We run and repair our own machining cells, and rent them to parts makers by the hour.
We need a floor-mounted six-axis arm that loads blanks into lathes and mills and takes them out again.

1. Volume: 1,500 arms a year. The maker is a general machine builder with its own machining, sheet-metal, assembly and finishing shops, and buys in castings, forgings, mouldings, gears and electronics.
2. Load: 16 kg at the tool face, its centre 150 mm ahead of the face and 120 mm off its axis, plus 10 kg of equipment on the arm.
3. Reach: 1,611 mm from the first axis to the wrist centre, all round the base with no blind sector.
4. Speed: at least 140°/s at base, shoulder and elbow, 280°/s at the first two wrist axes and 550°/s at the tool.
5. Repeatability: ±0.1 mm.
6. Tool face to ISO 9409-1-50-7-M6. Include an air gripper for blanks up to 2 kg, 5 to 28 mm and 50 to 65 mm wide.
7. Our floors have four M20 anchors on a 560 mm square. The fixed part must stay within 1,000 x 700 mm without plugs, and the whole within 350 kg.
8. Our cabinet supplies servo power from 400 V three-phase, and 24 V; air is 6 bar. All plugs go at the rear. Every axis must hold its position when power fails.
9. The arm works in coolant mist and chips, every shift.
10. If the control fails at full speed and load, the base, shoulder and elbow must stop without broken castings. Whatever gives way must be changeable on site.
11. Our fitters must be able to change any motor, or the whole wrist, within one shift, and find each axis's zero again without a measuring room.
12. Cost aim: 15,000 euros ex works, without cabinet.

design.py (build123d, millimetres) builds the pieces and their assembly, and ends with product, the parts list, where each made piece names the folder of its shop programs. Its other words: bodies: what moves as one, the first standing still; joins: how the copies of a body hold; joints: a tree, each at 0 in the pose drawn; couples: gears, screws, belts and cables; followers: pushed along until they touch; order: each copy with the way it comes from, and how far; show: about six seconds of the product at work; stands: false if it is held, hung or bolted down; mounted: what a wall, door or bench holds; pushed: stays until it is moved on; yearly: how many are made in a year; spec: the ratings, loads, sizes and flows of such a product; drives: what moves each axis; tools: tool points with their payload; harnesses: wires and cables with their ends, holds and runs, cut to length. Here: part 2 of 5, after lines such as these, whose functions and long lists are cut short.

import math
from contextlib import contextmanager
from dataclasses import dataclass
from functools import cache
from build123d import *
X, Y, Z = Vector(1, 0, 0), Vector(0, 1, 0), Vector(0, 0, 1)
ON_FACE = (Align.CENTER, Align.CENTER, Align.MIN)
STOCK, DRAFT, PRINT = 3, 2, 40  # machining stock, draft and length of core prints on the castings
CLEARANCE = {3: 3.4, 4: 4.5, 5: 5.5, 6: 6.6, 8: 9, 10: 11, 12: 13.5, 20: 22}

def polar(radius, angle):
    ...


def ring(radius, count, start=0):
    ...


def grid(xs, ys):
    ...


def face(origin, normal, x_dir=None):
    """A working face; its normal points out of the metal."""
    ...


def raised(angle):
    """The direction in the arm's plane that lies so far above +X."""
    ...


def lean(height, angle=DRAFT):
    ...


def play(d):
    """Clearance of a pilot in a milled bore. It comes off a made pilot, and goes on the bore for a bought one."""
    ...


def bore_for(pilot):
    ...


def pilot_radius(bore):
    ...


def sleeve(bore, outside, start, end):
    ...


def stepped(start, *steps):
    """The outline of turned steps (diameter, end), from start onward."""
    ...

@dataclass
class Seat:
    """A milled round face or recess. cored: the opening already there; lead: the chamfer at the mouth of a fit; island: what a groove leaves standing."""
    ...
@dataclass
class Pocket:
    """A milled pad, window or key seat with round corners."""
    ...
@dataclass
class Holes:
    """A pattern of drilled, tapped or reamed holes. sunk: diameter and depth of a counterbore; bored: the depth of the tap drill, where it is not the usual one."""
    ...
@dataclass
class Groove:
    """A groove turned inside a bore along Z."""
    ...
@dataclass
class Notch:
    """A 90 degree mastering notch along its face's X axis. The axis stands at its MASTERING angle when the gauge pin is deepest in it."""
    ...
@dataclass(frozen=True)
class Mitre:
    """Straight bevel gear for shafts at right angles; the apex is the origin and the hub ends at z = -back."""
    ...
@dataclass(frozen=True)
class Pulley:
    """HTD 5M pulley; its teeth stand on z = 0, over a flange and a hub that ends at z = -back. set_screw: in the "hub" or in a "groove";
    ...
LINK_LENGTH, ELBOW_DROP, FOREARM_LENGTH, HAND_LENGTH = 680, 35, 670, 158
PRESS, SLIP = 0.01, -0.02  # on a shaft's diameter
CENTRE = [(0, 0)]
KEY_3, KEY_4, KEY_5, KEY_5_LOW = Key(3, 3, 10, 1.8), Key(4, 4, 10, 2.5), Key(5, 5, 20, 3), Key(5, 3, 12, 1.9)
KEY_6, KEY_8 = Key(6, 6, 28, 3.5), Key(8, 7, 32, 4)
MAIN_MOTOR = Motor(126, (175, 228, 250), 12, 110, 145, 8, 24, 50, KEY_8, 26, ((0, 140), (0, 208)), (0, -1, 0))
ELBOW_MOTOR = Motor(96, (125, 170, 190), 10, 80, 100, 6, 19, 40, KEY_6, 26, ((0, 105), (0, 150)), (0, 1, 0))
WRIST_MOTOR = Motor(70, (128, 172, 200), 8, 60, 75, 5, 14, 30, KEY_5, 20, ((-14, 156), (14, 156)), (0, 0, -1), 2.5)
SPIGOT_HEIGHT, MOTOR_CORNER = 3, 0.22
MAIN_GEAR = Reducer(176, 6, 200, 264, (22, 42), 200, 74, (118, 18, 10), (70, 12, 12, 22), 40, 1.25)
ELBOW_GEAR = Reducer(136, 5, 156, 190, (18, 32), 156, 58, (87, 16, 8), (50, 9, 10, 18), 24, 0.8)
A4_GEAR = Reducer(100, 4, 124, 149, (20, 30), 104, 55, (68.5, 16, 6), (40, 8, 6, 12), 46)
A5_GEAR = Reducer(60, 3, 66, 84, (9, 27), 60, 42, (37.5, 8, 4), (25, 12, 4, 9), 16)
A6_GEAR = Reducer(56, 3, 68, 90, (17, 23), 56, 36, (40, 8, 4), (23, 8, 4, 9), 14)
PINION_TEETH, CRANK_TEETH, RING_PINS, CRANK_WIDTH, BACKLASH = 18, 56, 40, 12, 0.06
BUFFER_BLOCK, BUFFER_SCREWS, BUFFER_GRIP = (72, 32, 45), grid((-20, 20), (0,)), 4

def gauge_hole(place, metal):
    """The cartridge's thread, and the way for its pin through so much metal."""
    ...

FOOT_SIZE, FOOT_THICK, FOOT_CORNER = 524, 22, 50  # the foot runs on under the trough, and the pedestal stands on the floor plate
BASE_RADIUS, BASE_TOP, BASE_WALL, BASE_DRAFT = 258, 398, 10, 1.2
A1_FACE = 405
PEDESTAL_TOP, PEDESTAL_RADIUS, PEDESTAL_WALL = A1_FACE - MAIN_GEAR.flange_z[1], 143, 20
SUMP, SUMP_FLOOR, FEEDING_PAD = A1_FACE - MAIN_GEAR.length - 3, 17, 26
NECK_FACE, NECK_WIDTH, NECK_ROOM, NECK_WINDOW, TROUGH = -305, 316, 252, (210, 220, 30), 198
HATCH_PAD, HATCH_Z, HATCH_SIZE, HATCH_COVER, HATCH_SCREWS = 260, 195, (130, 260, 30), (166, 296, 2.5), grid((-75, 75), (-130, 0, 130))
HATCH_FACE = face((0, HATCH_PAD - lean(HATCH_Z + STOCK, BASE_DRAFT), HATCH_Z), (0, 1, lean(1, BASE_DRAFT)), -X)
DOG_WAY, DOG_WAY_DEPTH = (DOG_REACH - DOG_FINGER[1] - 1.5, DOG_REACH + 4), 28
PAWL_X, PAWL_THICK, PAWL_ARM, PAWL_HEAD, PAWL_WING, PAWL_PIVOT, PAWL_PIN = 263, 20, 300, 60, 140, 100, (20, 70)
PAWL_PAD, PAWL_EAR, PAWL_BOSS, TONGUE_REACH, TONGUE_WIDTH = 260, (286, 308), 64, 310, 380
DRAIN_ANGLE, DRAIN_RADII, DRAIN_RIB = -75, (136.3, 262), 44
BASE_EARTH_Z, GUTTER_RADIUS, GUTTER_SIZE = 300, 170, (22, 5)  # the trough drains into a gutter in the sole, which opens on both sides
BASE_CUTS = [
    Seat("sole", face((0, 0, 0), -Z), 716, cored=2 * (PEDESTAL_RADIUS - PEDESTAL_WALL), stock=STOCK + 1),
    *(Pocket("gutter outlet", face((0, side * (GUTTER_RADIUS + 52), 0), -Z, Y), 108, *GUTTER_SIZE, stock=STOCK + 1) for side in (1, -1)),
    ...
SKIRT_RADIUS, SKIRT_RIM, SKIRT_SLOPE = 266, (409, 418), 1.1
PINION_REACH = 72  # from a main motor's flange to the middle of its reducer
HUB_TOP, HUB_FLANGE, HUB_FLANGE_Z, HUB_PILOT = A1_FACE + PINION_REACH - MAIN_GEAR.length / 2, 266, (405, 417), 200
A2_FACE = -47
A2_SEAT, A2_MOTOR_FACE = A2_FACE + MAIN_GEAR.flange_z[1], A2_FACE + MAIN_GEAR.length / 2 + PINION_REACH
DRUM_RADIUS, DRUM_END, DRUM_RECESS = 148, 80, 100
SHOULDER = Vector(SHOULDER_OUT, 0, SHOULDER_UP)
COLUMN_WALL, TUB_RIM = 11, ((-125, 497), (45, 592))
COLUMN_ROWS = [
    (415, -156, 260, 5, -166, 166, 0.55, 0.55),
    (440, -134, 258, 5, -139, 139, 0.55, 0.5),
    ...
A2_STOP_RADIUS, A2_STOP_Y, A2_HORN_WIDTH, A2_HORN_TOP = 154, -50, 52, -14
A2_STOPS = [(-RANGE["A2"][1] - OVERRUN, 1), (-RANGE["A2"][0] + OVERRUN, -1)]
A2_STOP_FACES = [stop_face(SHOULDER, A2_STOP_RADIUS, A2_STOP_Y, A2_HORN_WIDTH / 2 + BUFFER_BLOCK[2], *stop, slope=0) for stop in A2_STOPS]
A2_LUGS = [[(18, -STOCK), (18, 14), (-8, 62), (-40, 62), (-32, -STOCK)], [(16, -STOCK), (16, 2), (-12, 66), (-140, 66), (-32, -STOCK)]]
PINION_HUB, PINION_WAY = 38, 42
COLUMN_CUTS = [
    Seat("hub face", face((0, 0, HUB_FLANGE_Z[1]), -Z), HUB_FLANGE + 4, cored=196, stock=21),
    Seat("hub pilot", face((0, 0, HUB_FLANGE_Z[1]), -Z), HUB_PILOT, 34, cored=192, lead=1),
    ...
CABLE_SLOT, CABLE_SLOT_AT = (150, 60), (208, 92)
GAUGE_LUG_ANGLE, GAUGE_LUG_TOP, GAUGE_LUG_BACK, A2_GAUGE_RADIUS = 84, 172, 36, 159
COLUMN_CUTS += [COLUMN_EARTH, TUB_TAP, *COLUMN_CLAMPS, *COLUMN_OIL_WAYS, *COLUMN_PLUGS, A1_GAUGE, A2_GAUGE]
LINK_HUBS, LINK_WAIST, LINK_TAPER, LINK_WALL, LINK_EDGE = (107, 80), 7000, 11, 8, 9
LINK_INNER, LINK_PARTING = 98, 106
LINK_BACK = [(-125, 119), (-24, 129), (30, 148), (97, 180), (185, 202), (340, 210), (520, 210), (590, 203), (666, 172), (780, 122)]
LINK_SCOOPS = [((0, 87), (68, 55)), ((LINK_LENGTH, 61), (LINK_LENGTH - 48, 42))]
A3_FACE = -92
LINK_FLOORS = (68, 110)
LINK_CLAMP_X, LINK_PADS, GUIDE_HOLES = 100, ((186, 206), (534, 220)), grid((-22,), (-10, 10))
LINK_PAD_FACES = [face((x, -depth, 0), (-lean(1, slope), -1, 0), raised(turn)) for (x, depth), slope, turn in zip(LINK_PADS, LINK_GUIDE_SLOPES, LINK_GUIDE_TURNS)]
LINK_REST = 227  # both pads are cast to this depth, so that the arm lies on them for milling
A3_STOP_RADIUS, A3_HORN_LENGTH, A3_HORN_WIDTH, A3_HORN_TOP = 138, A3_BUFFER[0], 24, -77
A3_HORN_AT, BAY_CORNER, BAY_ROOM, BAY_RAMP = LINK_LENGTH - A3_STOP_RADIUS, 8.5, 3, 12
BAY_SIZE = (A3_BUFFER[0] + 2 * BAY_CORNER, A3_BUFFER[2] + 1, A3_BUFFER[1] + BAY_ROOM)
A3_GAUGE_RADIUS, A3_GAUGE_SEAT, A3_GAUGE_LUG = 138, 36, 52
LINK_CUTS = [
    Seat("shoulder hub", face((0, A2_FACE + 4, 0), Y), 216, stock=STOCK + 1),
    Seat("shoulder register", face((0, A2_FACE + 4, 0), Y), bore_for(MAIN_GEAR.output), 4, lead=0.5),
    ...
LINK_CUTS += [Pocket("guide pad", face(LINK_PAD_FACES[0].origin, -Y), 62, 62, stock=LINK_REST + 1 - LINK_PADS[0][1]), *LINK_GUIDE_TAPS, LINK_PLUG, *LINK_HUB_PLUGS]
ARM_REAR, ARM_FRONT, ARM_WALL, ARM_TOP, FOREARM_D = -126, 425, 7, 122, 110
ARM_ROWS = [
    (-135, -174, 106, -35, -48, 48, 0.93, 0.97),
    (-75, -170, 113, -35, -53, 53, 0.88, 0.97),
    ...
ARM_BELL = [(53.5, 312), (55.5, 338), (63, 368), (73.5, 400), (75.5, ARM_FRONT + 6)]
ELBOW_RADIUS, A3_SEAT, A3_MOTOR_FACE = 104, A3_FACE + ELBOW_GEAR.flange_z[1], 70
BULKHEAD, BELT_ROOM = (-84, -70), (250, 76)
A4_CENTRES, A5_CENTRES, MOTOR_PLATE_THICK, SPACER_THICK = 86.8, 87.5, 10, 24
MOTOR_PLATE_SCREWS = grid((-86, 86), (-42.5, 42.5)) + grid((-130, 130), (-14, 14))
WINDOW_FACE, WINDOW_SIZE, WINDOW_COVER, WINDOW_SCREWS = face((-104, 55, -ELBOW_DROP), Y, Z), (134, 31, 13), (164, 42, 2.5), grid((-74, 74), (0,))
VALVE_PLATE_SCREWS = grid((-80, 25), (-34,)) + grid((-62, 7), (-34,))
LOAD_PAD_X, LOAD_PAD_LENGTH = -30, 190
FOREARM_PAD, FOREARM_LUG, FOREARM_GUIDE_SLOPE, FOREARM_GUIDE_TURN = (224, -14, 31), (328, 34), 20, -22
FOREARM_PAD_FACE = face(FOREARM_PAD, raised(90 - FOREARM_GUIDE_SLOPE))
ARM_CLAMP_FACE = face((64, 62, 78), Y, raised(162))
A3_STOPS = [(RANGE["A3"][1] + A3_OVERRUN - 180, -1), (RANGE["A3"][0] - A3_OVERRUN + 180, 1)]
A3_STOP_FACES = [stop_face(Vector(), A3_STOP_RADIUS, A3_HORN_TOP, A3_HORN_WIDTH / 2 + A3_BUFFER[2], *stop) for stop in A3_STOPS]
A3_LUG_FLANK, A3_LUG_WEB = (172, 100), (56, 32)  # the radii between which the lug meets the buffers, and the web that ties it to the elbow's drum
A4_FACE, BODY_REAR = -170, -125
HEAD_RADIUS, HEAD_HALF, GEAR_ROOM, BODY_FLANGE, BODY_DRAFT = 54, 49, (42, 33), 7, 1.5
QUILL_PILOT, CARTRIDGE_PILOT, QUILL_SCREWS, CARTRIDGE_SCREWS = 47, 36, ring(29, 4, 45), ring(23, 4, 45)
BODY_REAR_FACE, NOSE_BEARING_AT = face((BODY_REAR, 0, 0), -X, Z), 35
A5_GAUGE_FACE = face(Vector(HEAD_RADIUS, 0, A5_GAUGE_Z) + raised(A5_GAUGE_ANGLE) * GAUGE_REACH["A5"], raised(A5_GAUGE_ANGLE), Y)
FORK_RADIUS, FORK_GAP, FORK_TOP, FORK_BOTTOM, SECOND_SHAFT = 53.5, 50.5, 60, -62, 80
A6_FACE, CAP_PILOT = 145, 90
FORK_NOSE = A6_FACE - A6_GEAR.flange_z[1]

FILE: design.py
# height, rear, front, x of the widest place, right, left, fullness at the rear and at the front
FORK_ROWS = [
    (-68, -50, 121, 0, -50, 50, 0.55, 0.7),
    (-35, -51, 120, 0, -51, 51, 0.55, 0.68),
    (0, -53, 119, 0, -53, 53, 0.55, 0.64),
    (30, -54, 118, 0, -54, 54, 0.56, 0.5),
    (48, -54, 104, 0, -54, 54, 0.56, 0.4),
    (66, -54, 64, 0, -54, 54, 0.56, 0.5),
]
NOSE_ROWS = [(20, 72), (32, 88), (41, 103), (44.5, 115), (A6_GEAR.flange / 2, FORK_NOSE + 5)]  # radius and x of the bell that carries the A6 reducer
# The web between the cheeks is a bullet in plan, which clears the wrist's neck at 130 degrees; it is blended into the lower and the upper cheek
FORK_THROAT, THROAT_BLENDS = [(56, 0), (65, 19), (124, 47)], (20, 11)
COVER_SCREWS, CAP_SCREWS = grid((-30,), (-30, 30)) + grid((40,), (-40, 40)) + [(113, 0)], ring(50.5, 16, 11.25)
IDLER_AT, IDLER_D, IDLER_THROW, IDLER_HEIGHT = (42, 16.3), 28, 1.5, 29  # turning its eccentric bush tensions the belt
IDLER_FOOT, IDLER_JOURNAL, IDLER_COLLAR, IDLER_GRIP = 13, 15, 18, 23  # its screw's head is sunk in the bush
FORK_CUTS = [
    Seat("cap face", face((0, 0, FORK_TOP), Z), 180, cored=70, stock=7),
    Seat("cap register", face((0, 0, FORK_TOP), Z), CAP_PILOT, 11, cored=70, lead=0.5),
    CAP_TAPS := Holes("cap screws", face((0, 0, FORK_TOP), Z), CAP_SCREWS, 3, FORK_TOP - FORK_GAP, "tap", through=True),
    Pocket("cover face", face((33, 0, FORK_BOTTOM), -Z), 196, 130, stock=7, corner=41),
    Seat("support bearing", face((0, 0, FORK_BOTTOM), -Z), 78 - PRESS, 10, cored=62, lead=0.5),
    Seat("trunnion way", face((0, 0, FORK_BOTTOM + 10), -Z), 73, 3, cored=62),
    Seat("cartridge bore", face((SECOND_SHAFT, 0, FORK_BOTTOM), -Z), CARTRIDGE_PILOT, 56, cored=24, lead=0.5),
    Holes("cartridge screws", face((SECOND_SHAFT, 0, FORK_BOTTOM), -Z), CARTRIDGE_SCREWS, 4, 10, "tap"),
    Holes("cover screws", face((0, 0, FORK_BOTTOM), -Z), COVER_SCREWS, 4, 7.5, "tap"),
    IDLER_TAP := Holes("idler screw", face((IDLER_THROW, 0, FORK_BOTTOM), -Z), [IDLER_AT], 4, -FORK_BOTTOM - FORK_GAP, "tap", through=True),
    Seat("reducer face", face((FORK_NOSE, 0, 0), X), 100, cored=24, stock=7),
    Seat("reducer pilot", face((FORK_NOSE, 0, 0), X), bore_for(A6_GEAR.pilot), 14, cored=24, lead=0.5),
    Seat("gear way", face((FORK_NOSE - 14, 0, 0), X), 38, 22, cored=24),
    Holes("reducer screws", face((FORK_NOSE, 0, 0), X), A6_GEAR.case_ring, 4, 10, "tap"),
    Seat("gauge seat", A5_GAUGE_FACE, 18, stock=20),
    A5_GAUGE := gauge_hole(A5_GAUGE_FACE, 22),
]
COVER_HEIGHT, COVER_WALL, COVER_TAPER, COVER_EDGE, COVER_GRIP = 35, 6, 3, 12, 10
COVER_ROOM, PULLEY_ROOM = 31, 53  # the depth inside, and the way for the second pulley past the front screw's boss
COVER_CUTS = [
    Pocket("joint face", face((33, 0, 0), -Z), 196, 130, stock=STOCK + 1, corner=41),
    Seat("pulley room", face((SECOND_SHAFT, 0, COVER_GRIP), -Z), PULLEY_ROOM, COVER_ROOM - COVER_GRIP, cored=48),
    Holes("screws", face((0, 0, COVER_GRIP), Z), COVER_SCREWS, 4.5, COVER_GRIP, through=True, sunk=(7.5, 0), stock=COVER_HEIGHT - COVER_GRIP),
]
A5_FACE, CAP_TOP, CAP_CROWN, CAP_FLANGE = HEAD_HALF + A5_GEAR.flange_z[1], 88, 47.5, 3
CAP_PROFILE = [(0, A5_FACE), (A5_GEAR.output / 2, A5_FACE), (A5_GEAR.output / 2, A5_FACE - 2), (42.5, A5_FACE - 2), (42.5, FORK_TOP - 3), (pilot_radius(CAP_PILOT), FORK_TOP - 3),
               (pilot_radius(CAP_PILOT), FORK_TOP), (FORK_RADIUS, FORK_TOP), (FORK_RADIUS, FORK_TOP + CAP_FLANGE), (CAP_CROWN, FORK_TOP + CAP_FLANGE),
               (CAP_CROWN, CAP_TOP, 6), (32, CAP_TOP), (32, CAP_TOP - 2), (0, CAP_TOP - 2)]
CAP_CUTS = [
    Holes("fork screws", face((0, 0, FORK_TOP), -Z), CAP_SCREWS, 3.4, CAP_FLANGE, through=True),
    A5_OUTPUT_HOLES := Holes("reducer screws", face((0, 0, CAP_TOP - 2), Z), A5_GEAR.output_ring, 4.5, CAP_TOP - 2 - A5_FACE, through=True, sunk=(8, 4.5)),
]

# Tool flange to ISO 9409-1-50-7-M6, its face on z = 0
FLANGE_THICK, FLANGE_RING, FLANGE_REGISTER, FLANGE_BORE = HAND_LENGTH - A6_FACE, ring(25, 8), 63, 31.5
FLANGE_PROFILE = [(0, -FLANGE_THICK), (A6_GEAR.output / 2, -FLANGE_THICK), (A6_GEAR.output / 2, -FLANGE_THICK - 2), ((FLANGE_REGISTER + SLIP) / 2, -FLANGE_THICK - 2),
                  ((FLANGE_REGISTER + SLIP) / 2, 0), (FLANGE_BORE / 2, 0), (FLANGE_BORE / 2, -6), (0, -6)]
# The nose ring shrouds the A6 reducer and carries the hose plate; on its far side it holds the gauge cartridge of A6 over the flange's rim
A6_GAUGE_AT, NOSE_RING_RADIUS, NOSE_RING_LENGTH, NOSE_SCREWS = 146.5, 49, 26, ring(42, 4, 45)
NOSE_RING_FACE = face((FORK_NOSE + A6_GEAR.grip, 0, 0), X, Z)
NOSE_RING_PROFILE = [(bore_for(A6_GEAR.body) / 2, 0), (A6_GEAR.flange / 2, 0), (NOSE_RING_RADIUS, 10), (NOSE_RING_RADIUS, NOSE_RING_LENGTH, 2), (bore_for(A6_GEAR.body) / 2, NOSE_RING_LENGTH)]
A6_GAUGE_FACE = face((0, 0.8 - NOSE_RING_RADIUS, A6_GAUGE_AT - NOSE_RING_FACE.origin.X), -Y)
NOSE_RING_CUTS = [
    NOSE_RING_HOLES := Holes("reducer screws", Plane.XY.offset(NOSE_RING_LENGTH), A6_GEAR.case_ring, CLEARANCE[4], NOSE_RING_LENGTH, through=True, sunk=(8, 10)),
    NOSE_TAPS := Holes("hose plate", Plane.XY.offset(NOSE_RING_LENGTH), NOSE_SCREWS, 4, 9, "tap"),
    Seat("gauge seat", A6_GAUGE_FACE, 20, stock=1),
    A6_GAUGE := gauge_hole(A6_GAUGE_FACE, NOSE_RING_RADIUS - A6_GEAR.body / 2),
]
FLANGE_CUTS = [
    Notch("mastering notch", face((0, -FLANGE_REGISTER / 2, A6_GAUGE_AT - HAND_LENGTH), -Y, Z), 3, depth=1.5),
    Holes("tool screws", Plane.XY, FLANGE_RING[1:], 6, 9.5, "tap", bored=11),
    Holes("tool pin", Plane.XY, FLANGE_RING[:1], 6, 8, "ream"),
    A6_OUTPUT_HOLES := Holes("reducer screws", Plane.XY, A6_GEAR.output_ring, 4.5, FLANGE_THICK, through=True, sunk=(7.5, 4.5)),
]

# ---------------------------------------------------------------- gears, shafts and belts

MAIN_PINION_Z = (PINION_REACH - 7, PINION_REACH + 7)
MAIN_PINION_TIP = MAIN_GEAR.module * (PINION_TEETH + 2) / 2
MAIN_PINION_PROFILE = [(MAIN_MOTOR.shaft / 2, 4), (PINION_HUB / 2, 4), (PINION_HUB / 2, 46.5), (15, 50), (12.5, 53), (9.5, 53), (9.5, MAIN_PINION_Z[0]), (MAIN_PINION_TIP, MAIN_PINION_Z[0]),
                       (MAIN_PINION_TIP, MAIN_PINION_Z[1]), (4.5, MAIN_PINION_Z[1]), (4.5, MAIN_MOTOR.shaft_length), (MAIN_MOTOR.shaft / 2, MAIN_MOTOR.shaft_length)]
# Each keyway is slotted into a run-out groove; a copper ring under the end screw keeps the oil out of the bore
MAIN_PINION_CUTS = [KEY_8.way_in(MAIN_MOTOR.shaft, 4, 44), Groove(31.6, 40.5, 45.5)]
SEALING_RINGS = {8: (8.2, 12, 1), 6: (6.2, 10, 1)}
ELBOW_REACH = A3_MOTOR_FACE - A3_FACE - ELBOW_GEAR.length / 2
ELBOW_PINION_Z, ELBOW_PINION_TIP = (ELBOW_REACH - 7, ELBOW_REACH + 7), ELBOW_GEAR.module * (PINION_TEETH + 2) / 2
ELBOW_PINION_PROFILE = [(ELBOW_MOTOR.shaft / 2, 4), (16, 4), (16, 46), (10, 46), (10, ELBOW_REACH - 20), (6, ELBOW_REACH - 20), (6, ELBOW_PINION_Z[0]),
                        (ELBOW_PINION_TIP, ELBOW_PINION_Z[0]), (ELBOW_PINION_TIP, ELBOW_PINION_Z[1]), (3.3, ELBOW_PINION_Z[1]),
                        (3.3, ELBOW_MOTOR.shaft_length), (ELBOW_MOTOR.shaft / 2, ELBOW_MOTOR.shaft_length)]
ELBOW_PINION_CUTS = [KEY_6.way_in(ELBOW_MOTOR.shaft, 4, 35.5), Groove(26, 32, 37)]

BELT_PITCH, BELT_CORD, BELT_BACK, GROOVE_RADIUS, GROOVE_DEPTH = 5, 0.57, 1.7, 1.6, 2.2
PULLEY_FLANGE, SET_SCREW_LENGTH = 1.5, 8
A5_BELT_X, A4_BELT_X, A6_BELT_Z = -114, -100, -74
A4_MOTOR_PULLEY, A4_SHAFT_PULLEY = Pulley(28, 14, 30, 32, KEY_5, "hub"), Pulley(42, 35, 42, 6, KEY_5_LOW, "groove")
A5_MOTOR_PULLEY, A5_SHAFT_PULLEY = Pulley(35, 14, 30, 18, KEY_5, "hub"), Pulley(35, 20, 26, 3, KEY_5_LOW, "groove")
A6_BELT_WIDTH, WASHER_SEAT = 15, (16, 6)
A6_FIRST_PULLEY, A6_SECOND_PULLEY = (Pulley(teeth, 10, 16, 6, KEY_3, belt=A6_BELT_WIDTH, recess=WASHER_SEAT) for teeth in (25, 30))
SMALL_MITRE = Mitre(2.5, 12, 6, 10, 18, 15, 27, KEY_3)
DRIVING_MITRE = Mitre(2.5, 17, 6, 20, 30, 23.5, 54, KEY_5_LOW)  # it passes the quill's bore
DRIVEN_MITRE = Mitre(2.5, 17, 6, 12, 26, 18, 33, KEY_4)
# Off each tooth; a mesh has twice that, which is 0.85 arcmin at A6 and 0.16 at A5
ADDENDUM, DEDENDUM, MITRE_BACKLASH = 0.85, 1.1, 0.02
SHIM = 0.5  # nominal; the fitter picks one in steps of 0.02 to set each mesh

BEARINGS = {"608": (8, 22, 7), "6900": (10, 22, 6), "6704": (20, 27, 4), "6804": (20, 32, 7), "6807": (35, 47, 7), "6812": (60, 78, 10)}
CROSS_SHAFT_Z, CROSS_BEARINGS_Z = (A6_BELT_Z - A6_FIRST_PULLEY.width + WASHER_SEAT[1], -13), (-68, -33)
CROSS_KEYS_Z, CROSS_SHOULDERS = (-76, -20), (CROSS_BEARINGS_Z[0] + 6, CROSS_BEARINGS_Z[1])
CROSS_SHAFT_PROFILE = [(0, CROSS_SHAFT_Z[0]), *stepped(CROSS_SHAFT_Z[0], (10 + PRESS, CROSS_SHOULDERS[0]), (12, CROSS_SHOULDERS[1]), (10 + PRESS, CROSS_SHAFT_Z[1])), (0, CROSS_SHAFT_Z[1])]
CROSS_SHAFT_CUTS = [*(KEY_3.seat_in(10, z) for z in CROSS_KEYS_Z), Holes("end screw", face((0, 0, CROSS_SHAFT_Z[0]), -Z), CENTRE, 4, 10, "tap")]
# The belt washer is the outer flange of an A6 pulley. Its hub seats in the pulley's recess, on z = 0, and sinks the end screw's head
WASHER_HUB, WASHER_GRIP, WASHER_COUNTERBORE = WASHER_SEAT[1] + 0.1, 3.5, 9
BELT_WASHER_PROFILE = [(CLEARANCE[4] / 2, 0), *stepped(0, (2 * pilot_radius(WASHER_SEAT[0]), WASHER_HUB), (2 * A6_SECOND_PULLEY.rim, WASHER_HUB + PULLEY_FLANGE)),
                       *stepped(WASHER_HUB + PULLEY_FLANGE, (WASHER_COUNTERBORE, WASHER_GRIP)), (CLEARANCE[4] / 2, WASHER_GRIP)]


def cartridge_profile(flange, flange_z):
    """A bush that carries a cross shaft in two ball bearings."""
    low, high = CROSS_BEARINGS_Z[0], CROSS_BEARINGS_Z[1] + 6
    r, seat = pilot_radius(CARTRIDGE_PILOT), (22 - PRESS) / 2
    return [(seat, low), (flange / 2, low), (flange / 2, flange_z), (r, flange_z), (r, high), (seat, high), (seat, high - 6), (9.5, high - 6), (9.5, low + 6), (seat, low + 6)]


CARTRIDGE_FLANGE, QUILL_FLANGE = 54, 68
TRUNNION_SHOULDER, CARTRIDGE_SHOULDER, QUILL_SHOULDER = -HEAD_HALF - SHIM, FORK_BOTTOM - SHIM, BODY_REAR + 3 - SHIM
TRUNNION_PROFILE, CARTRIDGE_PROFILE = cartridge_profile(60 + SLIP, TRUNNION_SHOULDER), cartridge_profile(CARTRIDGE_FLANGE, CARTRIDGE_SHOULDER)
CARTRIDGE_FACE = face((0, 0, CROSS_BEARINGS_Z[0]), -Z)
TRUNNION_HOLES = Holes("screws", CARTRIDGE_FACE, CARTRIDGE_SCREWS, 4.5, TRUNNION_SHOULDER - CROSS_BEARINGS_Z[0], through=True, sunk=(8, 7))
CARTRIDGE_HOLES = Holes("screws", CARTRIDGE_FACE, CARTRIDGE_SCREWS, 4.5, CARTRIDGE_SHOULDER - CROSS_BEARINGS_Z[0], through=True)
QUILL_ENDS, QUILL_SEAT = (BODY_REAR - 2, -DRIVING_MITRE.back), (32 - PRESS) / 2
QUILL_PROFILE = [(QUILL_SEAT, QUILL_ENDS[0]), *stepped(QUILL_ENDS[0], (QUILL_FLANGE, QUILL_SHOULDER), (2 * pilot_radius(QUILL_PILOT), QUILL_ENDS[1])),
                 (QUILL_SEAT, QUILL_ENDS[1]), (QUILL_SEAT, QUILL_ENDS[1] - 7), (14.5, QUILL_ENDS[1] - 7), (14.5, QUILL_ENDS[0] + 27), (QUILL_SEAT, QUILL_ENDS[0] + 27)]
QUILL_BEARINGS = (QUILL_ENDS[0] + 20, QUILL_ENDS[1] - 7)
QUILL_SPACER_PROFILE = sleeve(20.2, 23.4, QUILL_BEARINGS[0] + 7, QUILL_BEARINGS[1])  # shoulder, inner rings, spacer and bevel gear are pressed solid
QUILL_HOLES = Holes("screws", face((0, 0, QUILL_ENDS[0]), -Z), QUILL_SCREWS, 4.5, QUILL_SHOULDER - QUILL_ENDS[0], through=True)

# The three nested shafts lie along Z, with z = 0 at the elbow axis. Their rear ends slide into the pulleys and the coupling, so the wrist comes off as one unit
OUTER_ENDS = (A4_BELT_X, FOREARM_LENGTH + A4_FACE - A4_GEAR.length + 2)
OUTER_KEYS, OUTER_SHOULDER, OUTER_TUBE = (OUTER_ENDS[0] + 7.5, OUTER_ENDS[1] - 10), BULKHEAD[0] + 7, (38, 26)
OUTER_PROFILE = [*stepped(OUTER_ENDS[0], (35 + SLIP, BULKHEAD[0]), (35 + PRESS, OUTER_SHOULDER), (OUTER_TUBE[0], OUTER_ENDS[1] - 24), (35 + SLIP, OUTER_ENDS[1])),
                 *stepped(OUTER_ENDS[1], (OUTER_TUBE[1], OUTER_ENDS[0] + 5), (27 - PRESS, OUTER_ENDS[0]))]
OUTER_CUTS = [KEY_5_LOW.seat_in(35, z) for z in OUTER_KEYS]
# A bush in the middle shaft carries the inner shaft right behind its bevel gear; pressed in, it closes to 12 H7 round the f7 shaft
BUSH_BORE, BUSH_D, BUSH_LENGTH, INNER_D = 12, 15, 12, 11.97
INNER_SHOULDER = FOREARM_LENGTH - SMALL_MITRE.back
MIDDLE_ENDS, MIDDLE_TUBE = (A5_BELT_X, INNER_SHOULDER - 0.5), (23, 14)
MIDDLE_KEYS, MIDDLE_SHOULDERS = (MIDDLE_ENDS[0] + 7, MIDDLE_ENDS[1] - 20), (OUTER_ENDS[0] + 5, FOREARM_LENGTH + QUILL_BEARINGS[0])
MIDDLE_PROFILE = [(MIDDLE_TUBE[1] / 2, MIDDLE_ENDS[0]), *stepped(MIDDLE_ENDS[0], (20 + SLIP, MIDDLE_SHOULDERS[0]), (MIDDLE_TUBE[0], MIDDLE_SHOULDERS[1]), (20 + PRESS, MIDDLE_ENDS[1])),
                  (BUSH_D / 2, MIDDLE_ENDS[1]), (BUSH_D / 2, MIDDLE_ENDS[1] - BUSH_LENGTH - 0.5), (MIDDLE_TUBE[1] / 2, MIDDLE_ENDS[1] - BUSH_LENGTH - 1)]
MIDDLE_CUTS = [KEY_5_LOW.seat_in(20, z) for z in MIDDLE_KEYS]
# The bevel gear drops over the thinner nose, and is pressed only along its own seat, up to the shoulder
INNER_ENDS = (-129, FOREARM_LENGTH + NOSE_BEARING_AT + BEARINGS["608"][2])
INNER_KEYS = (INNER_ENDS[0] + 7, FOREARM_LENGTH - 20)
INNER_STEPS = [(10 + SLIP, INNER_ENDS[0] + 16), (INNER_D, INNER_SHOULDER), (10 + PRESS, INNER_SHOULDER + 14), (9.8, FOREARM_LENGTH + NOSE_BEARING_AT), (8 + PRESS / 2, INNER_ENDS[1])]
INNER_PROFILE = [(0, INNER_ENDS[0]), *stepped(INNER_ENDS[0], *INNER_STEPS), (0, INNER_ENDS[1])]
INNER_CUTS = [*(KEY_3.seat_in(10, z) for z in INNER_KEYS), Holes("end screw", face((0, 0, INNER_ENDS[1]), Z), CENTRE, 4, 10, "tap")]

# The outer motors slide on their screws, inward to take the belts and outward to tension them; only the middle one is centred by its spigot
MOTOR_PLACES, SMALL_WASHER = grid((A4_CENTRES, 0, -A5_CENTRES), (0,)), (5.3, 9, 1)
MOTOR_PLATE_FACE, MOTOR_PLATE_SIZE = Plane.XY.offset(MOTOR_PLATE_THICK), (278, 97, 22)
MOTOR_PLATE_CUTS = [
    *(Seat("motor spigot", MOTOR_PLATE_FACE.shift_origin((x, y, MOTOR_PLATE_THICK)), WRIST_MOTOR.spigot + 2 * WRIST_MOTOR.slide if x else bore_for(WRIST_MOTOR.spigot),
           MOTOR_PLATE_THICK, lead=0.5) for x, y in MOTOR_PLACES),
    Holes("motor screws", MOTOR_PLATE_FACE, [(x + u, v) for x, _ in MOTOR_PLACES for u, v in WRIST_MOTOR.bolts], 5, MOTOR_PLATE_THICK, "tap", through=True),
    Holes("screws", MOTOR_PLATE_FACE, MOTOR_PLATE_SCREWS, 5.5, MOTOR_PLATE_THICK, through=True),
]
SPACER_PROFILE = [(20, -SPIGOT_HEIGHT), (pilot_radius(WRIST_MOTOR.spigot), -SPIGOT_HEIGHT), (pilot_radius(WRIST_MOTOR.spigot), 0), (44, 0), (44, SPACER_THICK),
                  (WRIST_MOTOR.spigot / 2, SPACER_THICK), (WRIST_MOTOR.spigot / 2, SPACER_THICK - 4), (20, SPACER_THICK - 4)]
SPACER_CUTS = [Holes("motor screws", Plane.XY.offset(SPACER_THICK), WRIST_MOTOR.bolts, 5.5, SPACER_THICK, through=True)]

# ---------------------------------------------------------------- hoses, valve box and gripper

TRUNK_D, CONDUIT_D, HOSE_D, CLAMP_WALL = 33, 43, 26, 5
# bore, its height over the foot and its slope
CLAMPS = {"Conduit clamp 33": (TRUNK_D, 28.5, 0), "Conduit clamp 43": (CONDUIT_D, 36, 0), "Angled conduit clamp": (CONDUIT_D, 42, 20),
          "Elbow conduit clamp": (CONDUIT_D, 34, 35), "Angled hose clamp": (HOSE_D, 44, 35)}
GUIDE_SHEET, GUIDE_WIDTH, GUIDE_FOOT, GUIDE_EYE, EYE_D = 4, 42, 36, 48, 31
VALVE_SHEET, VALVE_BEND, VALVE_PLATE_Y, VALVE_FOOT, VALVE_UPRIGHT = 5, 1.5, -16, ((-92, 112), -74), ((-72, 102), 203)
VALVE_GUIDE_AT = (58, -53)
MANIFOLD_AT, MANIFOLD_SIZE, MANIFOLD_SCREWS = (12, 248), (56, 140, 25), grid((-20, 20), (-64, 64))
VALVE_STATIONS, MANIFOLD_WASHER = (30, 4, -22, -48), (4.3, 9, 0.8)
EXHAUST_PORTS = [face((x, MANIFOLD_SIZE[1] / 2, 15), Y) for x in (-14, 14)]
JUNCTION_AT, JUNCTION_SIZE, JUNCTION_SCREWS = (16, 255), (160, 124, 58), grid((-60, 60), (-44, 44))
# The hose ends in a plate on the nose ring, which leans so that it stands upright when the forearm dips into the machine
HOSE_PLATE_THICK, HOSE_PLATE_WIDTH, HOSE_PLATE_ENDS, HOSE_PLATE_EYE, HOSE_PLATE_LEAN = GUIDE_SHEET, 84, (-50, 142), 120, 13
HOSE_THREAD, HOSE_KNEE, HOSE_WAY, HOSE_SOCKET, HOSE_TURN = 25, Z * -12, (Y - Z).normalized(), 14, -22  # its elbow fitting
TOOL_SCREWS = FLANGE_RING[1::2]
# Air and signals cross A6 in a rotary feed-through, whose rotor repeats the ISO 9409-1 face; its stator sits on the hose plate
SWIVEL_D, SWIVEL_STATOR, SWIVEL_LENGTH, SWIVEL_EAR, SWIVEL_BLOCK = 76, 22, 37, 4, (46, 48)
SWIVEL_INLETS, SWIVEL_LEADS = ([face((SWIVEL_BLOCK[0], y, 13), X) for y in ys] for ys in ((4, 17), (-18, -9)))
SWIVEL_OUTLETS, SWIVEL_SOCKETS = ([face((*polar(SWIVEL_D / 2 + out, angle), 30), (*polar(1, angle), 0), Z) for angle in angles] for out, angles in ((-1, (-10, -30)), (4, (-52, 14))))
CARRIER_FLANGE, CARRIER_LENGTH, CARRIER_BEAM, GRIPPER_AT = (60, 12), 74, (24, 36), 44
GRIPPER_D, GRIPPER_HEIGHT, GRIPPER_SCREWS, JAW_STROKE = 62, 108, grid((-17, 17), (-17, 17)), 14
JAW_AT, FINGER_SIZE = 12, (20, 8, 26)  # the fingers open from 4 to 32, or from 45 to 73 when they are turned end for end
CARRIER_CUTS = [
    Seat("centring bore", face((0, 0, 0), -Z), FLANGE_BORE, 4, lead=0.5),
    Holes("tool pin", face((0, 0, 0), -Z), FLANGE_RING[:1], 6, 7, "ream"),
    CARRIER_HOLES := Holes("tool screws", Plane.XY.offset(CARRIER_FLANGE[1]), TOOL_SCREWS, 6.6, CARRIER_FLANGE[1], through=True, sunk=(11, 6.5)),
    GRIPPER_HOLES := Holes("gripper screws", face((CARRIER_BEAM[1], 0, GRIPPER_AT), X), GRIPPER_SCREWS, 5.5, CARRIER_BEAM[1] - CARRIER_BEAM[0], through=True, sunk=(10, 5.5)),
]
CENTRING_PROFILE = sleeve(22, FLANGE_BORE - play(FLANGE_BORE), -10, 3.8)
FINGER_HOLES = Holes("screws", Plane.XY.offset(5), grid((0, 6.5), (0,)), 3.4, 5, through=True)

SENSOR_BOX, SENSOR_BOX_SCREWS, SENSOR_SOCKETS = (14, 136, 12), grid((-32, -18), (30,)), (-42, -20)
SENSOR_BOX_PLACE = Pos(156, -56) * Rot(0, 0, 8)
SENSOR_PLATE_HOLES = [tuple((SENSOR_BOX_PLACE * Pos(at)).position)[:2] for at in SENSOR_BOX_SCREWS]
FITTING_HEIGHT, ELBOW_MOUTH, VALVE_PORTS = 16, (16, 0, 9), grid((-9, 9), (0,))
GRIPPER_PORTS = [face((*polar(GRIPPER_D / 2 - 4, angle), GRIPPER_HEIGHT - 27), (*polar(1, angle), -lean(1, 35))) for angle in (5, -35)]
JUNCTION_LID_SCREWS, JUNCTION_CLAMP_FACE = grid((-73, 73), (-55, 55)), face((JUNCTION_SIZE[0] / 2, -16, 26), X, Z)
JUNCTION_WALL, JUNCTION_INLET = 3, face((32, -JUNCTION_SIZE[1] / 2, 32), Y, -X)  # the supply hose's elbow fitting
# place, way out, size and bore of the glands for the air tube and the tool's cable
JUNCTION_PORTS = [((2, JUNCTION_SIZE[1] / 2, 40), Y, 24, 8), ((-JUNCTION_SIZE[0] / 2, -28, 24), -X, 18, 5)]
COIL_LEADS = grid((MANIFOLD_AT[0] + 63, MANIFOLD_AT[0] - 63), (MANIFOLD_AT[1] + VALVE_STATIONS[0],))
VALVE_FRONT = face((0, VALVE_PLATE_Y - VALVE_SHEET, -ARM_TOP), -Y)
VALVE_PLATE_CUTS = [
    Holes("manifold and box screws", VALVE_FRONT, [(at[0] + u, at[1] + v) for at, pattern in ((MANIFOLD_AT, MANIFOLD_SCREWS), (JUNCTION_AT, JUNCTION_SCREWS)) for u, v in pattern],
          4, VALVE_SHEET, "tap", through=True),
    Holes("coil leads", VALVE_FRONT, COIL_LEADS, 9, VALVE_SHEET, through=True),
    Holes("foot screws", Plane.XY.offset(VALVE_SHEET), VALVE_PLATE_SCREWS, CLEARANCE[6], VALVE_SHEET, through=True),
    VALVE_GUIDE_TAPS := Holes("hose guide", face((*VALVE_GUIDE_AT, VALVE_SHEET), Z, -X), GUIDE_HOLES, 5, VALVE_SHEET, "tap", through=True),
]

# ---------------------------------------------------------------- sketches and features that many pieces share


def spun(outline):
    """The solid that an outline of (radius, z) sweeps about Z; a third number rounds that corner."""
    with BuildPart() as body:
        with BuildSketch(Plane.XZ) as section:
            Polygon(*[corner[:2] for corner in outline], align=None)
            for r, z, radius in (corner for corner in outline if len(corner) == 3):
                fillet(section.vertices().sort_by_distance((r, z, 0))[0], radius)
        revolve(axis=Axis.Z)
    return body.part


def eased(outline, edge=0.4):
    """A turned outline, drawn anticlockwise, with a lead-in chamfer on every square outside corner."""
    result = []
    for before, corner, after in zip(outline[-1:] + outline, outline, outline[1:] + outline[:1]):
        here = Vector(corner[:2])
        into, away = here - Vector(before[:2]), Vector(after[:2]) - here
        square = into.normalized().cross(away.normalized()).Z > 0.99 and abs(into.X * into.Y) < 1e-6
        drilled = corner[0] < 4.8 and min(into.Y, away.Y) < 0
        if square and len(corner) == 2 and not drilled and min(into.length, away.length) > 2.4 * edge:
            result += [tuple(here - into.normalized() * edge)[:2], tuple(here + away.normalized() * edge)[:2]]
        else:
            result.append(corner)
    return result


def block(xs, ys, zs, corner=0, mode=Mode.ADD):
    with BuildSketch(Plane.XY.offset(zs[0])) as plan:
        with Locations((sum(xs) / 2, sum(ys) / 2)):
            Rectangle(xs[1] - xs[0], ys[1] - ys[0])
        if corner:
            fillet(plan.vertices(), corner)
    extrude(plan.sketch, zs[1] - zs[0], mode=mode)


def stud(start, way, d, length, mode=Mode.ADD):
    with Locations(face(start, way)):
        Cylinder(d / 2, length, align=ON_FACE, mode=mode)


def hexagon(across_flats, start, end, mode=Mode.ADD):
    with BuildSketch(Plane.XY.offset(start)) as section:
        RegularPolygon(across_flats / 2, 6, major_radius=False)
    extrude(section.sketch, end - start, mode=mode)


def drafted(plan, height):
    """Raises a sketch on the parting, z = 0, with draft on its sides."""
    with BuildPart() as body:
        extrude(plan, height, dir=Z)
        draft(body.faces().filter_by(Plane.XY, reverse=True), Plane.XY, DRAFT)
    return body.part


def boss(plane, length, width, corner, height, back=0, edge=0):
    """A drafted pad that stands height above a parting plane and back below it."""
    with BuildPart() as pad:
        with BuildSketch() as foot:
            RectangleRounded(length, width, corner)
        add(drafted(foot.sketch, height))
        if edge:
            fillet(pad.faces().sort_by(Axis.Z)[-1].edges(), edge)
        if back:
            add(boss(face((0, 0, 0), -Z), length, width, corner, back, edge=edge))
    return plane.location * pad.part


def oval(plane, start, end, widest, low, high, full_start, full_end):
    """A cast section from start to end along its parting line; a fullness of 0.55 is elliptic, 1 nearly square."""
    with BuildSketch(plane) as section:
        with BuildLine():
            for tip, full, side, way in ((end, full_end, high, 1), (start, full_start, high, -1), (start, full_start, low, 1), (end, full_end, low, -1)):
                inward = math.copysign(lean(abs(side) * full), widest - tip)
                Bezier(*[(tip, 0), (tip + inward, side * full), (widest + (tip - widest) * full, side), (widest, side)][::way])
        make_face()
    return section.sketch


def evenly(rows, count):
    """Rows at even steps, on curves that pass through the given ones and never overshoot them."""
    rates = [[(v - u) / (b[0] - a[0]) for u, v in zip(a, b)] for a, b in zip(rows, rows[1:])]
    slopes = [rates[0], *([2 * p * q / (p + q) if p * q > 0 else 0 for p, q in zip(a, b)] for a, b in zip(rates, rates[1:])), rates[-1]]
    result = []
    for step in range(count):
        at = rows[0][0] + (rows[-1][0] - rows[0][0]) * step / (count - 1)
        k = sum(row[0] <= at for row in rows[1:-1])
        h = rows[k + 1][0] - rows[k][0]
        t = (at - rows[k][0]) / h
        result.append([(1 - t) ** 2 * ((1 + 2 * t) * a + t * h * p) + t * t * ((3 - 2 * t) * b + (t - 1) * h * q)
                       for a, b, p, q in zip(rows[k], rows[k + 1], slopes[k], slopes[k + 1])])
    return result


def sculpted(plane, rows, wall=0, lengths=1):
    """A smooth body through cast sections along the plane's normal, or the room inside its wall."""
    step = 20 // lengths
    with BuildPart() as body:
        sections = [oval(plane.offset(at), start + wall, end - wall, widest, low + wall, high - wall, *full)
                    for at, start, end, widest, low, high, *full in evenly(rows, 21)]
        for k in range(0, 20, step):
            loft(sections[k : k + step + 1])
    return body.part


def egg(plane, first, second, grow=0):
    """The outline round two circles (x, radius) on the plane's X axis."""
    (x0, r0), (x1, r1) = sorted((x, r + grow) for x, r in (first, second))
    c, s = polar(1, math.degrees(math.acos((r0 - r1) / (x1 - x0))))
    with BuildSketch(plane) as outline:
        with BuildLine():
            near = ThreePointArc((x0 + r0 * c, r0 * s), (x0 - r0, 0), (x0 + r0 * c, -r0 * s))
            far = ThreePointArc((x1 + r1 * c, -r1 * s), (x1 + r1, 0), (x1 + r1 * c, r1 * s))
            Line(near @ 1, far @ 0)
            Line(far @ 1, near @ 0)
        make_face()
    return outline.sketch


def machined(blank, cuts=(), cores=()):
    """A blank, less its cores, with its machined features."""
    with BuildPart() as piece:
        add(blank)
        for core in cores:
            add(core, mode=Mode.SUBTRACT)
        for feature in cuts:
            feature.cut()
    return piece.part


def turned(outline, cuts=()):
    return machined(spun(eased(outline)), cuts)


# ---------------------------------------------------------------- castings: outer skin with stock, cores with prints, finished piece

ABOUT_Y, ABOUT_X = face((0, 0, 0), Y), face((0, 0, 0), X, Z)


@cache
def base_skin():
    top = BASE_TOP + STOCK
    sole = Plane.XY.offset(-STOCK)
    with BuildPart() as skin:
        with BuildSketch(sole) as plan:
            Circle(BASE_RADIUS)
            with Locations((NECK_FACE - PRINT, 0)):
                Rectangle(210, NECK_WIDTH, align=(Align.MIN, Align.CENTER))
            fillet(plan.vertices().filter_by(lambda v: v.X < 0), 18)
        extrude(amount=top + STOCK, taper=BASE_DRAFT)
        add(boss(sole, FOOT_SIZE, FOOT_SIZE, FOOT_CORNER, FOOT_THICK + STOCK, edge=4))
        add(boss(sole.shift_origin((TONGUE_REACH - 60, 0, -STOCK)), 120, TONGUE_WIDTH, 16, FOOT_THICK + STOCK))
        ear = face((sum(PAWL_EAR) / 2, 0, FOOT_THICK - 1), Z)
        with BuildSketch(ear):
            RectangleRounded(PAWL_EAR[1] - PAWL_EAR[0], 100, 6)
        extrude(amount=PAWL_PIVOT + PAWL_BOSS / 2 - ear.origin.Z, taper=BASE_DRAFT)
        # angle, radius at the sole, width and height of the pads for the trailing stop, the hatch and the drain
        for angle, radius, width, height in ((0, PAWL_PAD, 100, PAWL_PIVOT + 60), (90, HATCH_PAD, HATCH_COVER[0] + 36, HATCH_Z + HATCH_COVER[1] / 2 + 4),
                                             (DRAIN_ANGLE, DRAIN_RADII[1] + lean(SUMP, BASE_DRAFT), DRAIN_RIB + 16, BASE_TOP - 32)):
            with BuildSketch(sole):
                with PolarLocations(radius - 30, 1, angle):
                    RectangleRounded(60, width, 12)
            extrude(amount=height + STOCK, taper=BASE_DRAFT)
        inner, outer = DOG_WAY[0] + STOCK, DOG_WAY[1] - STOCK
        add(spun([(inner, top), (inner + 1, top - DOG_WAY_DEPTH, 4), (outer - 1, top - DOG_WAY_DEPTH, 4), (outer, top)]), mode=Mode.SUBTRACT)
    return skin.part


@cache
def base_cores():
    top, outer, inner = BASE_TOP + PRINT, BASE_RADIUS - BASE_WALL, PEDESTAL_RADIUS - PEDESTAL_WALL
    seat, well = PEDESTAL_TOP + STOCK, MAIN_GEAR.pilot / 2 - STOCK
    with BuildPart() as trough:  # the harness rolls round the pedestal in it
        add(base_skin())
        split(bisect_by=face((NECK_FACE, 0, 0), -X))
        with BuildSketch(face((NECK_FACE, 0, 160), -X)):
            RectangleRounded(*NECK_WINDOW)
        extrude(amount=-20)
        add(spun([(0, SUMP - 2), (well, SUMP - 2, 4), (well - FEEDING_PAD, seat), (PEDESTAL_RADIUS - lean(seat, BASE_DRAFT), seat), (PEDESTAL_RADIUS, FOOT_THICK, 14),
                  (outer, FOOT_THICK, 22), (outer - lean(top, BASE_DRAFT), top), (0, top)]))
        block((NECK_FACE + 12, -170), (-NECK_ROOM / 2, NECK_ROOM / 2), (FOOT_THICK + 1, BASE_TOP - 38), 10)
        block((NECK_FACE + 24, -170), (-NECK_ROOM / 2 - 12, NECK_ROOM / 2 + 12), (FOOT_THICK + 1, BASE_TOP - 38), 10)
        with BuildSketch(HATCH_FACE):
            RectangleRounded(*HATCH_SIZE)
        extrude(amount=-30)
        with Locations(PAWL_PIN_HOLE.face.offset(-PAWL_PIN_HOLE.depth)):
            Cone(PAWL_PIN[0], PAWL_PIN[0] + 20, 20, align=ON_FACE, mode=Mode.SUBTRACT)
        stud(BASE_CLAMP_TAP.face.origin, -Z, 36, 20, Mode.SUBTRACT)
    (width, depth), rim = GUTTER_SIZE, GUTTER_RADIUS + GUTTER_SIZE[0] / 2
    gutter = [(rim, -STOCK), (rim - 1, depth, 3), (rim - width + 1, depth, 3), (rim - width, -STOCK)]
    hollow = spun([(0, -PRINT), (rim - lean(PRINT), -PRINT), *gutter, (inner, -STOCK), (inner - lean(SUMP, BASE_DRAFT), SUMP - SUMP_FLOOR, 12), (0, SUMP - SUMP_FLOOR)])
    return trough.part, hollow


def make_base():
    return machined(base_skin(), BASE_CUTS, base_cores())


def beyond(origin, normal, pull, angle=DRAFT):
    """The air in front of a face that falls away to both sides of the parting."""
    with BuildPart() as air:
        with BuildSketch(face(origin, Vector(pull).cross(Vector(normal)), pull).offset(-700)):
            Polygon((0, 0), (300, -lean(300, angle)), (300, 400), (-300, 400), (-300, -lean(300, angle)), align=None)
        extrude(amount=1400)
    return air.part


def above_tub(drop=0):
    (x0, z0), (x1, z1) = TUB_RIM
    return beyond((x0, 0, z0 - drop), (z0 - z1, 0, x1 - x0), Y)


def shoulder_relief(grow=0):
    """Room for the shoulder reducer's flange and the link arm's hub."""
    floor, radius = A2_SEAT - STOCK + grow, MAIN_GEAR.flange / 2 + 7 + grow
    return Pos(SHOULDER) * ABOUT_Y.location * spun([(0, -170), (radius + 40, -170), (radius, floor, 4), (0, floor)])


def shoulder_drum():
    front = A2_SEAT - STOCK - 2
    outline = [(0, front), (DRUM_RADIUS - 1, front, 3), (DRUM_RADIUS, 0), (DRUM_RADIUS - lean(62), 62, 20), (DRUM_RECESS + 16, DRUM_END, 10), (0, DRUM_END)]
    return Pos(SHOULDER) * ABOUT_Y.location * spun(outline)


def shoulder_lugs(longer=0):
    """The front and the rear lug that the A2 buffers stand on, each as two halves that meet at the parting."""
    lugs = []
    for stop, (angle, _), outline in zip(A2_STOP_FACES, A2_STOPS, A2_LUGS):
        corners = [stop.origin + raised(angle) * out - stop.z_dir * back for out, back in outline]
        halves = []
        for way, height in ((-1, BUFFER_BLOCK[0] / 2 + 2 - A2_STOP_Y + longer), (1, 30)):
            with BuildSketch() as plan:
                Polygon(*[(corner.X, -way * corner.Z) for corner in corners], align=None)
                fillet(plan.vertices().filter_by(lambda v: min((Vector(v) - Vector(c.X, -way * c.Z)).length for c in corners[2:]) < 0.01), 6)
            halves.append(face((0, 0, 0), Y * way).location * drafted(plan.sketch, height))
        lugs.append(halves)
    return lugs


@cache
def column_skin():
    rise = lean(SKIRT_RADIUS, SKIRT_SLOPE)
    front_lug, rear_lug = shoulder_lugs()
    with BuildPart() as skirt:
        stud((0, 0, SKIRT_RIM[0] - 10), Z, 2 * SKIRT_RADIUS, 30)
        for z, way in zip(SKIRT_RIM, (-1, 1)):
            add(beyond((0, 0, z + way * rise), Z * way, Y, SKIRT_SLOPE), mode=Mode.SUBTRACT)
    with BuildPart() as skin:
        add(sculpted(Plane.XY, COLUMN_ROWS))
        add(above_tub(), mode=Mode.SUBTRACT)
        add(skirt.part)
        add(shoulder_drum())
        add(rear_lug)
        add(shoulder_relief(), mode=Mode.SUBTRACT)
        add(front_lug)
        add(boss(face(SHOULDER + raised(GAUGE_LUG_ANGLE) * (GAUGE_LUG_TOP - 16), -Y, raised(GAUGE_LUG_ANGLE)), 32, 44, 7, 4, back=GAUGE_LUG_BACK, edge=3))
        with Locations(Pos(SHOULDER) * ABOUT_Y.location):
            floor = A2_MOTOR_FACE + STOCK
            add(spun([(0, floor), (DRUM_RECESS - 4, floor, 5), (DRUM_RECESS + 14, floor + 60), (0, floor + 60)]), mode=Mode.SUBTRACT)
    return skin.part


@cache
def column_cores():
    with BuildPart() as tub:
        add(sculpted(Plane.XY, COLUMN_ROWS, COLUMN_WALL))
        split(bisect_by=Plane.XY.offset(SKIRT_RIM[1] + 4))
        block((-200, 146), (-200, 200), (400, HUB_TOP + 3), mode=Mode.SUBTRACT)
        add(above_tub(-25), mode=Mode.SUBTRACT)
        add(shoulder_relief(COLUMN_WALL), mode=Mode.SUBTRACT)
        stud(SHOULDER - Y * 20, Y, 2 * DRUM_RADIUS - 16, 200, Mode.SUBTRACT)
        block((296, 400), (-200, 200), (400, 800), mode=Mode.SUBTRACT)
        for lug in shoulder_lugs(2 * COLUMN_WALL):
            add(lug, mode=Mode.SUBTRACT)
        stud((0, 0, A1_FACE - PRINT), Z, HUB_PILOT - 2 * STOCK, 2 * PRINT + 10)
    well, room = MAIN_GEAR.pilot / 2 - STOCK, DRUM_RADIUS - 20
    oil = spun([(0, -60), (well - 2, -60), (well, 0), (well, 33, 4), (room, 33, 6), (room, 49, 6), (92, 49), (82, 40), (0, 40)])
    with BuildPart() as slot:
        with BuildSketch(Plane.XY.offset(sum(SKIRT_RIM) / 2)):
            with PolarLocations(CABLE_SLOT_AT[0], 1, CABLE_SLOT_AT[1]):
                SlotOverall(*CABLE_SLOT, rotation=90)
        extrude(amount=26, both=True)
    return tub.part, Pos(SHOULDER) * ABOUT_Y.location * oil, slot.part


def make_column():
    return machined(column_skin(), COLUMN_CUTS, column_cores())


def link_outline(depth, inset):
    """The link arm's waisted plan."""
    near, far = LINK_HUBS[0] + LINK_WAIST, LINK_HUBS[1] + LINK_WAIST
    along = (near**2 - far**2 + LINK_LENGTH**2) / (2 * LINK_LENGTH)
    centre, elbow = Vector(along, math.sqrt(near**2 - along**2)), Vector(LINK_LENGTH, 0)
    a = centre.normalized() * (LINK_HUBS[0] - inset)
    b = elbow + (centre - elbow).normalized() * (LINK_HUBS[1] - inset)
    with BuildSketch(Plane.XZ.offset(depth)) as plan:
        with BuildLine():
            ThreePointArc(a, (inset - LINK_HUBS[0], 0), (a.X, -a.Y))
            RadiusArc((a.X, -a.Y), (b.X, -b.Y), LINK_WAIST + inset)
            ThreePointArc((b.X, -b.Y), (LINK_LENGTH + LINK_HUBS[1] - inset, 0), b)
            RadiusArc(b, a, LINK_WAIST + inset)
        make_face()
    return plan.sketch


def link_beam(wall, edge):
    """The tapered beam outside the parting, under its arched back."""
    with BuildPart() as beam:
        loft([link_outline(LINK_PARTING, wall), link_outline(LINK_PARTING + 120, wall + lean(120, LINK_TAPER))], ruled=True)
        with BuildSketch(Plane.XY.offset(-150)):
            with BuildLine():
                back = Spline(*[(x, wall - depth) for x, depth in LINK_BACK])
                Polyline(back @ 1, (LINK_BACK[-1][0], 0), (LINK_BACK[0][0], 0), back @ 0)
            make_face()
        extrude(amount=300, mode=Mode.INTERSECT)
        fillet(beam.faces().sort_by_distance((LINK_LENGTH / 2, -300, 0))[0].edges(), edge)
    return beam.part


@cache
def link_skin():
    parting = Plane.XZ.offset(LINK_PARTING)
    with BuildPart() as skin:
        add(link_beam(0, LINK_EDGE))
        loft([link_outline(LINK_PARTING, 0), link_outline(LINK_INNER + 3, 1), link_outline(LINK_INNER, 4.5)], ruled=True)
        for x, radius, gear, rim in ((0, 105, MAIN_GEAR, A2_FACE + 4), (LINK_LENGTH, 78, ELBOW_GEAR, A3_FACE + 3)):
            well = gear.output / 2 - STOCK
            with Locations(Pos(x, 0, 0) * ABOUT_Y.location):
                add(spun([(0, 1 - LINK_PARTING), (radius, 1 - LINK_PARTING), (radius - lean(LINK_PARTING + rim), rim + STOCK), (well, rim + STOCK), (well - 1, rim), (0, rim)]))
        # the shoulder horn, the web that ties it to the hub under the reducer's screws, and the elbow horn
        for x, length, width, top in ((A2_STOP_RADIUS, 38, A2_HORN_WIDTH + 1, A2_HORN_TOP + STOCK), (A2_STOP_RADIUS - 36, 70, A2_HORN_WIDTH - 8, A2_FACE),
                                      (A3_HORN_AT, A3_HORN_LENGTH, A3_HORN_WIDTH + 2 * STOCK + 2, A3_HORN_TOP + STOCK)):
            add(boss(face((x, -LINK_PARTING, 0), Y), length, width, 8, LINK_PARTING + top, edge=3))
        lower, upper = (boss(parting.shift_origin((x, -LINK_PARTING, 0)), 54, 54, 13, LINK_REST - LINK_PARTING) for x, _ in LINK_PADS)
        add([lower, upper.split(LINK_PAD_FACES[1], Keep.BOTTOM)])
    return skin.part


@cache
def link_cores():
    with BuildPart() as room:
        add(link_beam(LINK_WALL, 3))
        block((50, LINK_LENGTH - 30), (-250, -LINK_FLOORS[1]), (-150, 150), mode=Mode.INTERSECT)
        for x, depth in LINK_PADS:
            stud((x, 18 - depth, 0), -Y, 44, 30, Mode.SUBTRACT)
        for hub, mouth in LINK_SCOOPS:
            loft([egg(Plane.XZ.offset(LINK_FLOORS[1]), hub, mouth, 2), egg(Plane.XZ.offset(240), hub, mouth, -1)], ruled=True)
        stud((0, -LINK_FLOORS[0], 0), -Y, 2 * LINK_SCOOPS[0][0][1] - 2, 45)
        # the wall under the buffers' bays, with a ramp for the conduit at each end
        half, back = BAY_SIZE[0] / 2 + LINK_WALL, A3_HORN_TOP - BAY_SIZE[2] - LINK_WALL
        with BuildSketch(Plane.XY.shift_origin((A3_HORN_AT, 0, 0))):
            Polygon((-half - BAY_RAMP, -LINK_FLOORS[1]), (-half, back), (half, back), (half + BAY_RAMP, -LINK_FLOORS[1]), align=None)
        extrude(amount=LINK_HUBS[0], both=True, mode=Mode.SUBTRACT)
    return (room.part,)


def make_link_arm():
    return machined(link_skin(), LINK_CUTS, link_cores())


def bell(rows):
    """A flared body about X, through rows of (radius, x)."""
    with BuildPart() as flare:
        with BuildSketch(Plane.XZ):
            with BuildLine():
                side = Spline(*rows)
                Polyline(side @ 1, (0, rows[-1][1]), (0, rows[0][1]), side @ 0)
            make_face()
        revolve(axis=Axis.Z)
    return ABOUT_X.location * flare.part


def elbow_stop_lug():
    """The lug that the elbow buffers meet, and its web."""
    corners = [stop.origin + raised(angle + 90 * way) * lean(-A3_HORN_TOP) + raised(angle) * (radius - A3_STOP_RADIUS)
               for stop, (angle, way) in zip(A3_STOP_FACES, A3_STOPS) for radius in A3_LUG_FLANK[::way]]
    with BuildSketch() as plan:
        Polygon(*[(corner.X, corner.Z) for corner in corners], align=None)
        fillet(plan.vertices(), 6)
    outward = raised(sum(angle for angle, _ in A3_STOPS) / 2)
    web = boss(face(outward * (ELBOW_RADIUS + A3_LUG_WEB[0] / 3), -Y, outward), *A3_LUG_WEB, 6, -A3_SEAT - 1)
    return [Plane.XZ.location * drafted(plan.sketch, LINK_INNER - 2), web]


@cache
def arm_skin():
    seat, well = A3_SEAT - STOCK, ELBOW_GEAR.pilot / 2 - STOCK
    with BuildPart() as skin:
        add(sculpted(ABOUT_X, ARM_ROWS, lengths=4))
        stud((ARM_ROWS[-2][0], 0, -ELBOW_DROP), X, FOREARM_D, 175)
        add(Pos(0, 0, -ELBOW_DROP) * bell(ARM_BELL))
        add(beyond((ARM_REAR - 6, 0, 0), -X, Y), mode=Mode.SUBTRACT)
        add(beyond((ARM_FRONT + 5, 0, 0), X, Y), mode=Mode.SUBTRACT)
        with Locations(ABOUT_Y):
            add(spun([(0, seat), (ELBOW_RADIUS - 2, seat, 3), (ELBOW_RADIUS, 0), (66, 20), (64, A3_MOTOR_FACE + STOCK), (0, A3_MOTOR_FACE + STOCK)]))
        add(boss(face((LOAD_PAD_X, 0, ARM_TOP - 14), -Y), LOAD_PAD_LENGTH, 38, 8, 44, back=44, edge=3))
        add(boss(face(FOREARM_PAD_FACE.offset(-18).origin - Y * FOREARM_PAD[1], -Y, FOREARM_PAD_FACE.x_dir), 50, 45, 6, 36, back=14, edge=3))
        add(boss(face((FOREARM_LUG[0], 0, FOREARM_LUG[1] - 14), -Y), 34, 28, 12, 11, back=11, edge=3))
        add(boss(face(ARM_CLAMP_FACE.origin - Y * ARM_CLAMP_FACE.origin.Y, Y), 30, 34, 10, ARM_CLAMP_FACE.origin.Y))
        add(boss(WINDOW_FACE.offset(-WINDOW_FACE.origin.Y), WINDOW_COVER[0] + 6, WINDOW_COVER[1] + 6, 12, WINDOW_FACE.origin.Y + STOCK))
        add(boss(face((0, 0, 19 - A3_GAUGE_RADIUS), -Y, Z), 62, 20, 9, A3_GAUGE_LUG, back=A3_GAUGE_SEAT))
        add(elbow_stop_lug())
        with Locations(ABOUT_Y):
            add(spun([(0, seat - 2), (well, seat - 2), (well - 1, A3_SEAT + 25, 3), (0, A3_SEAT + 25)]), mode=Mode.SUBTRACT)
    return skin.part
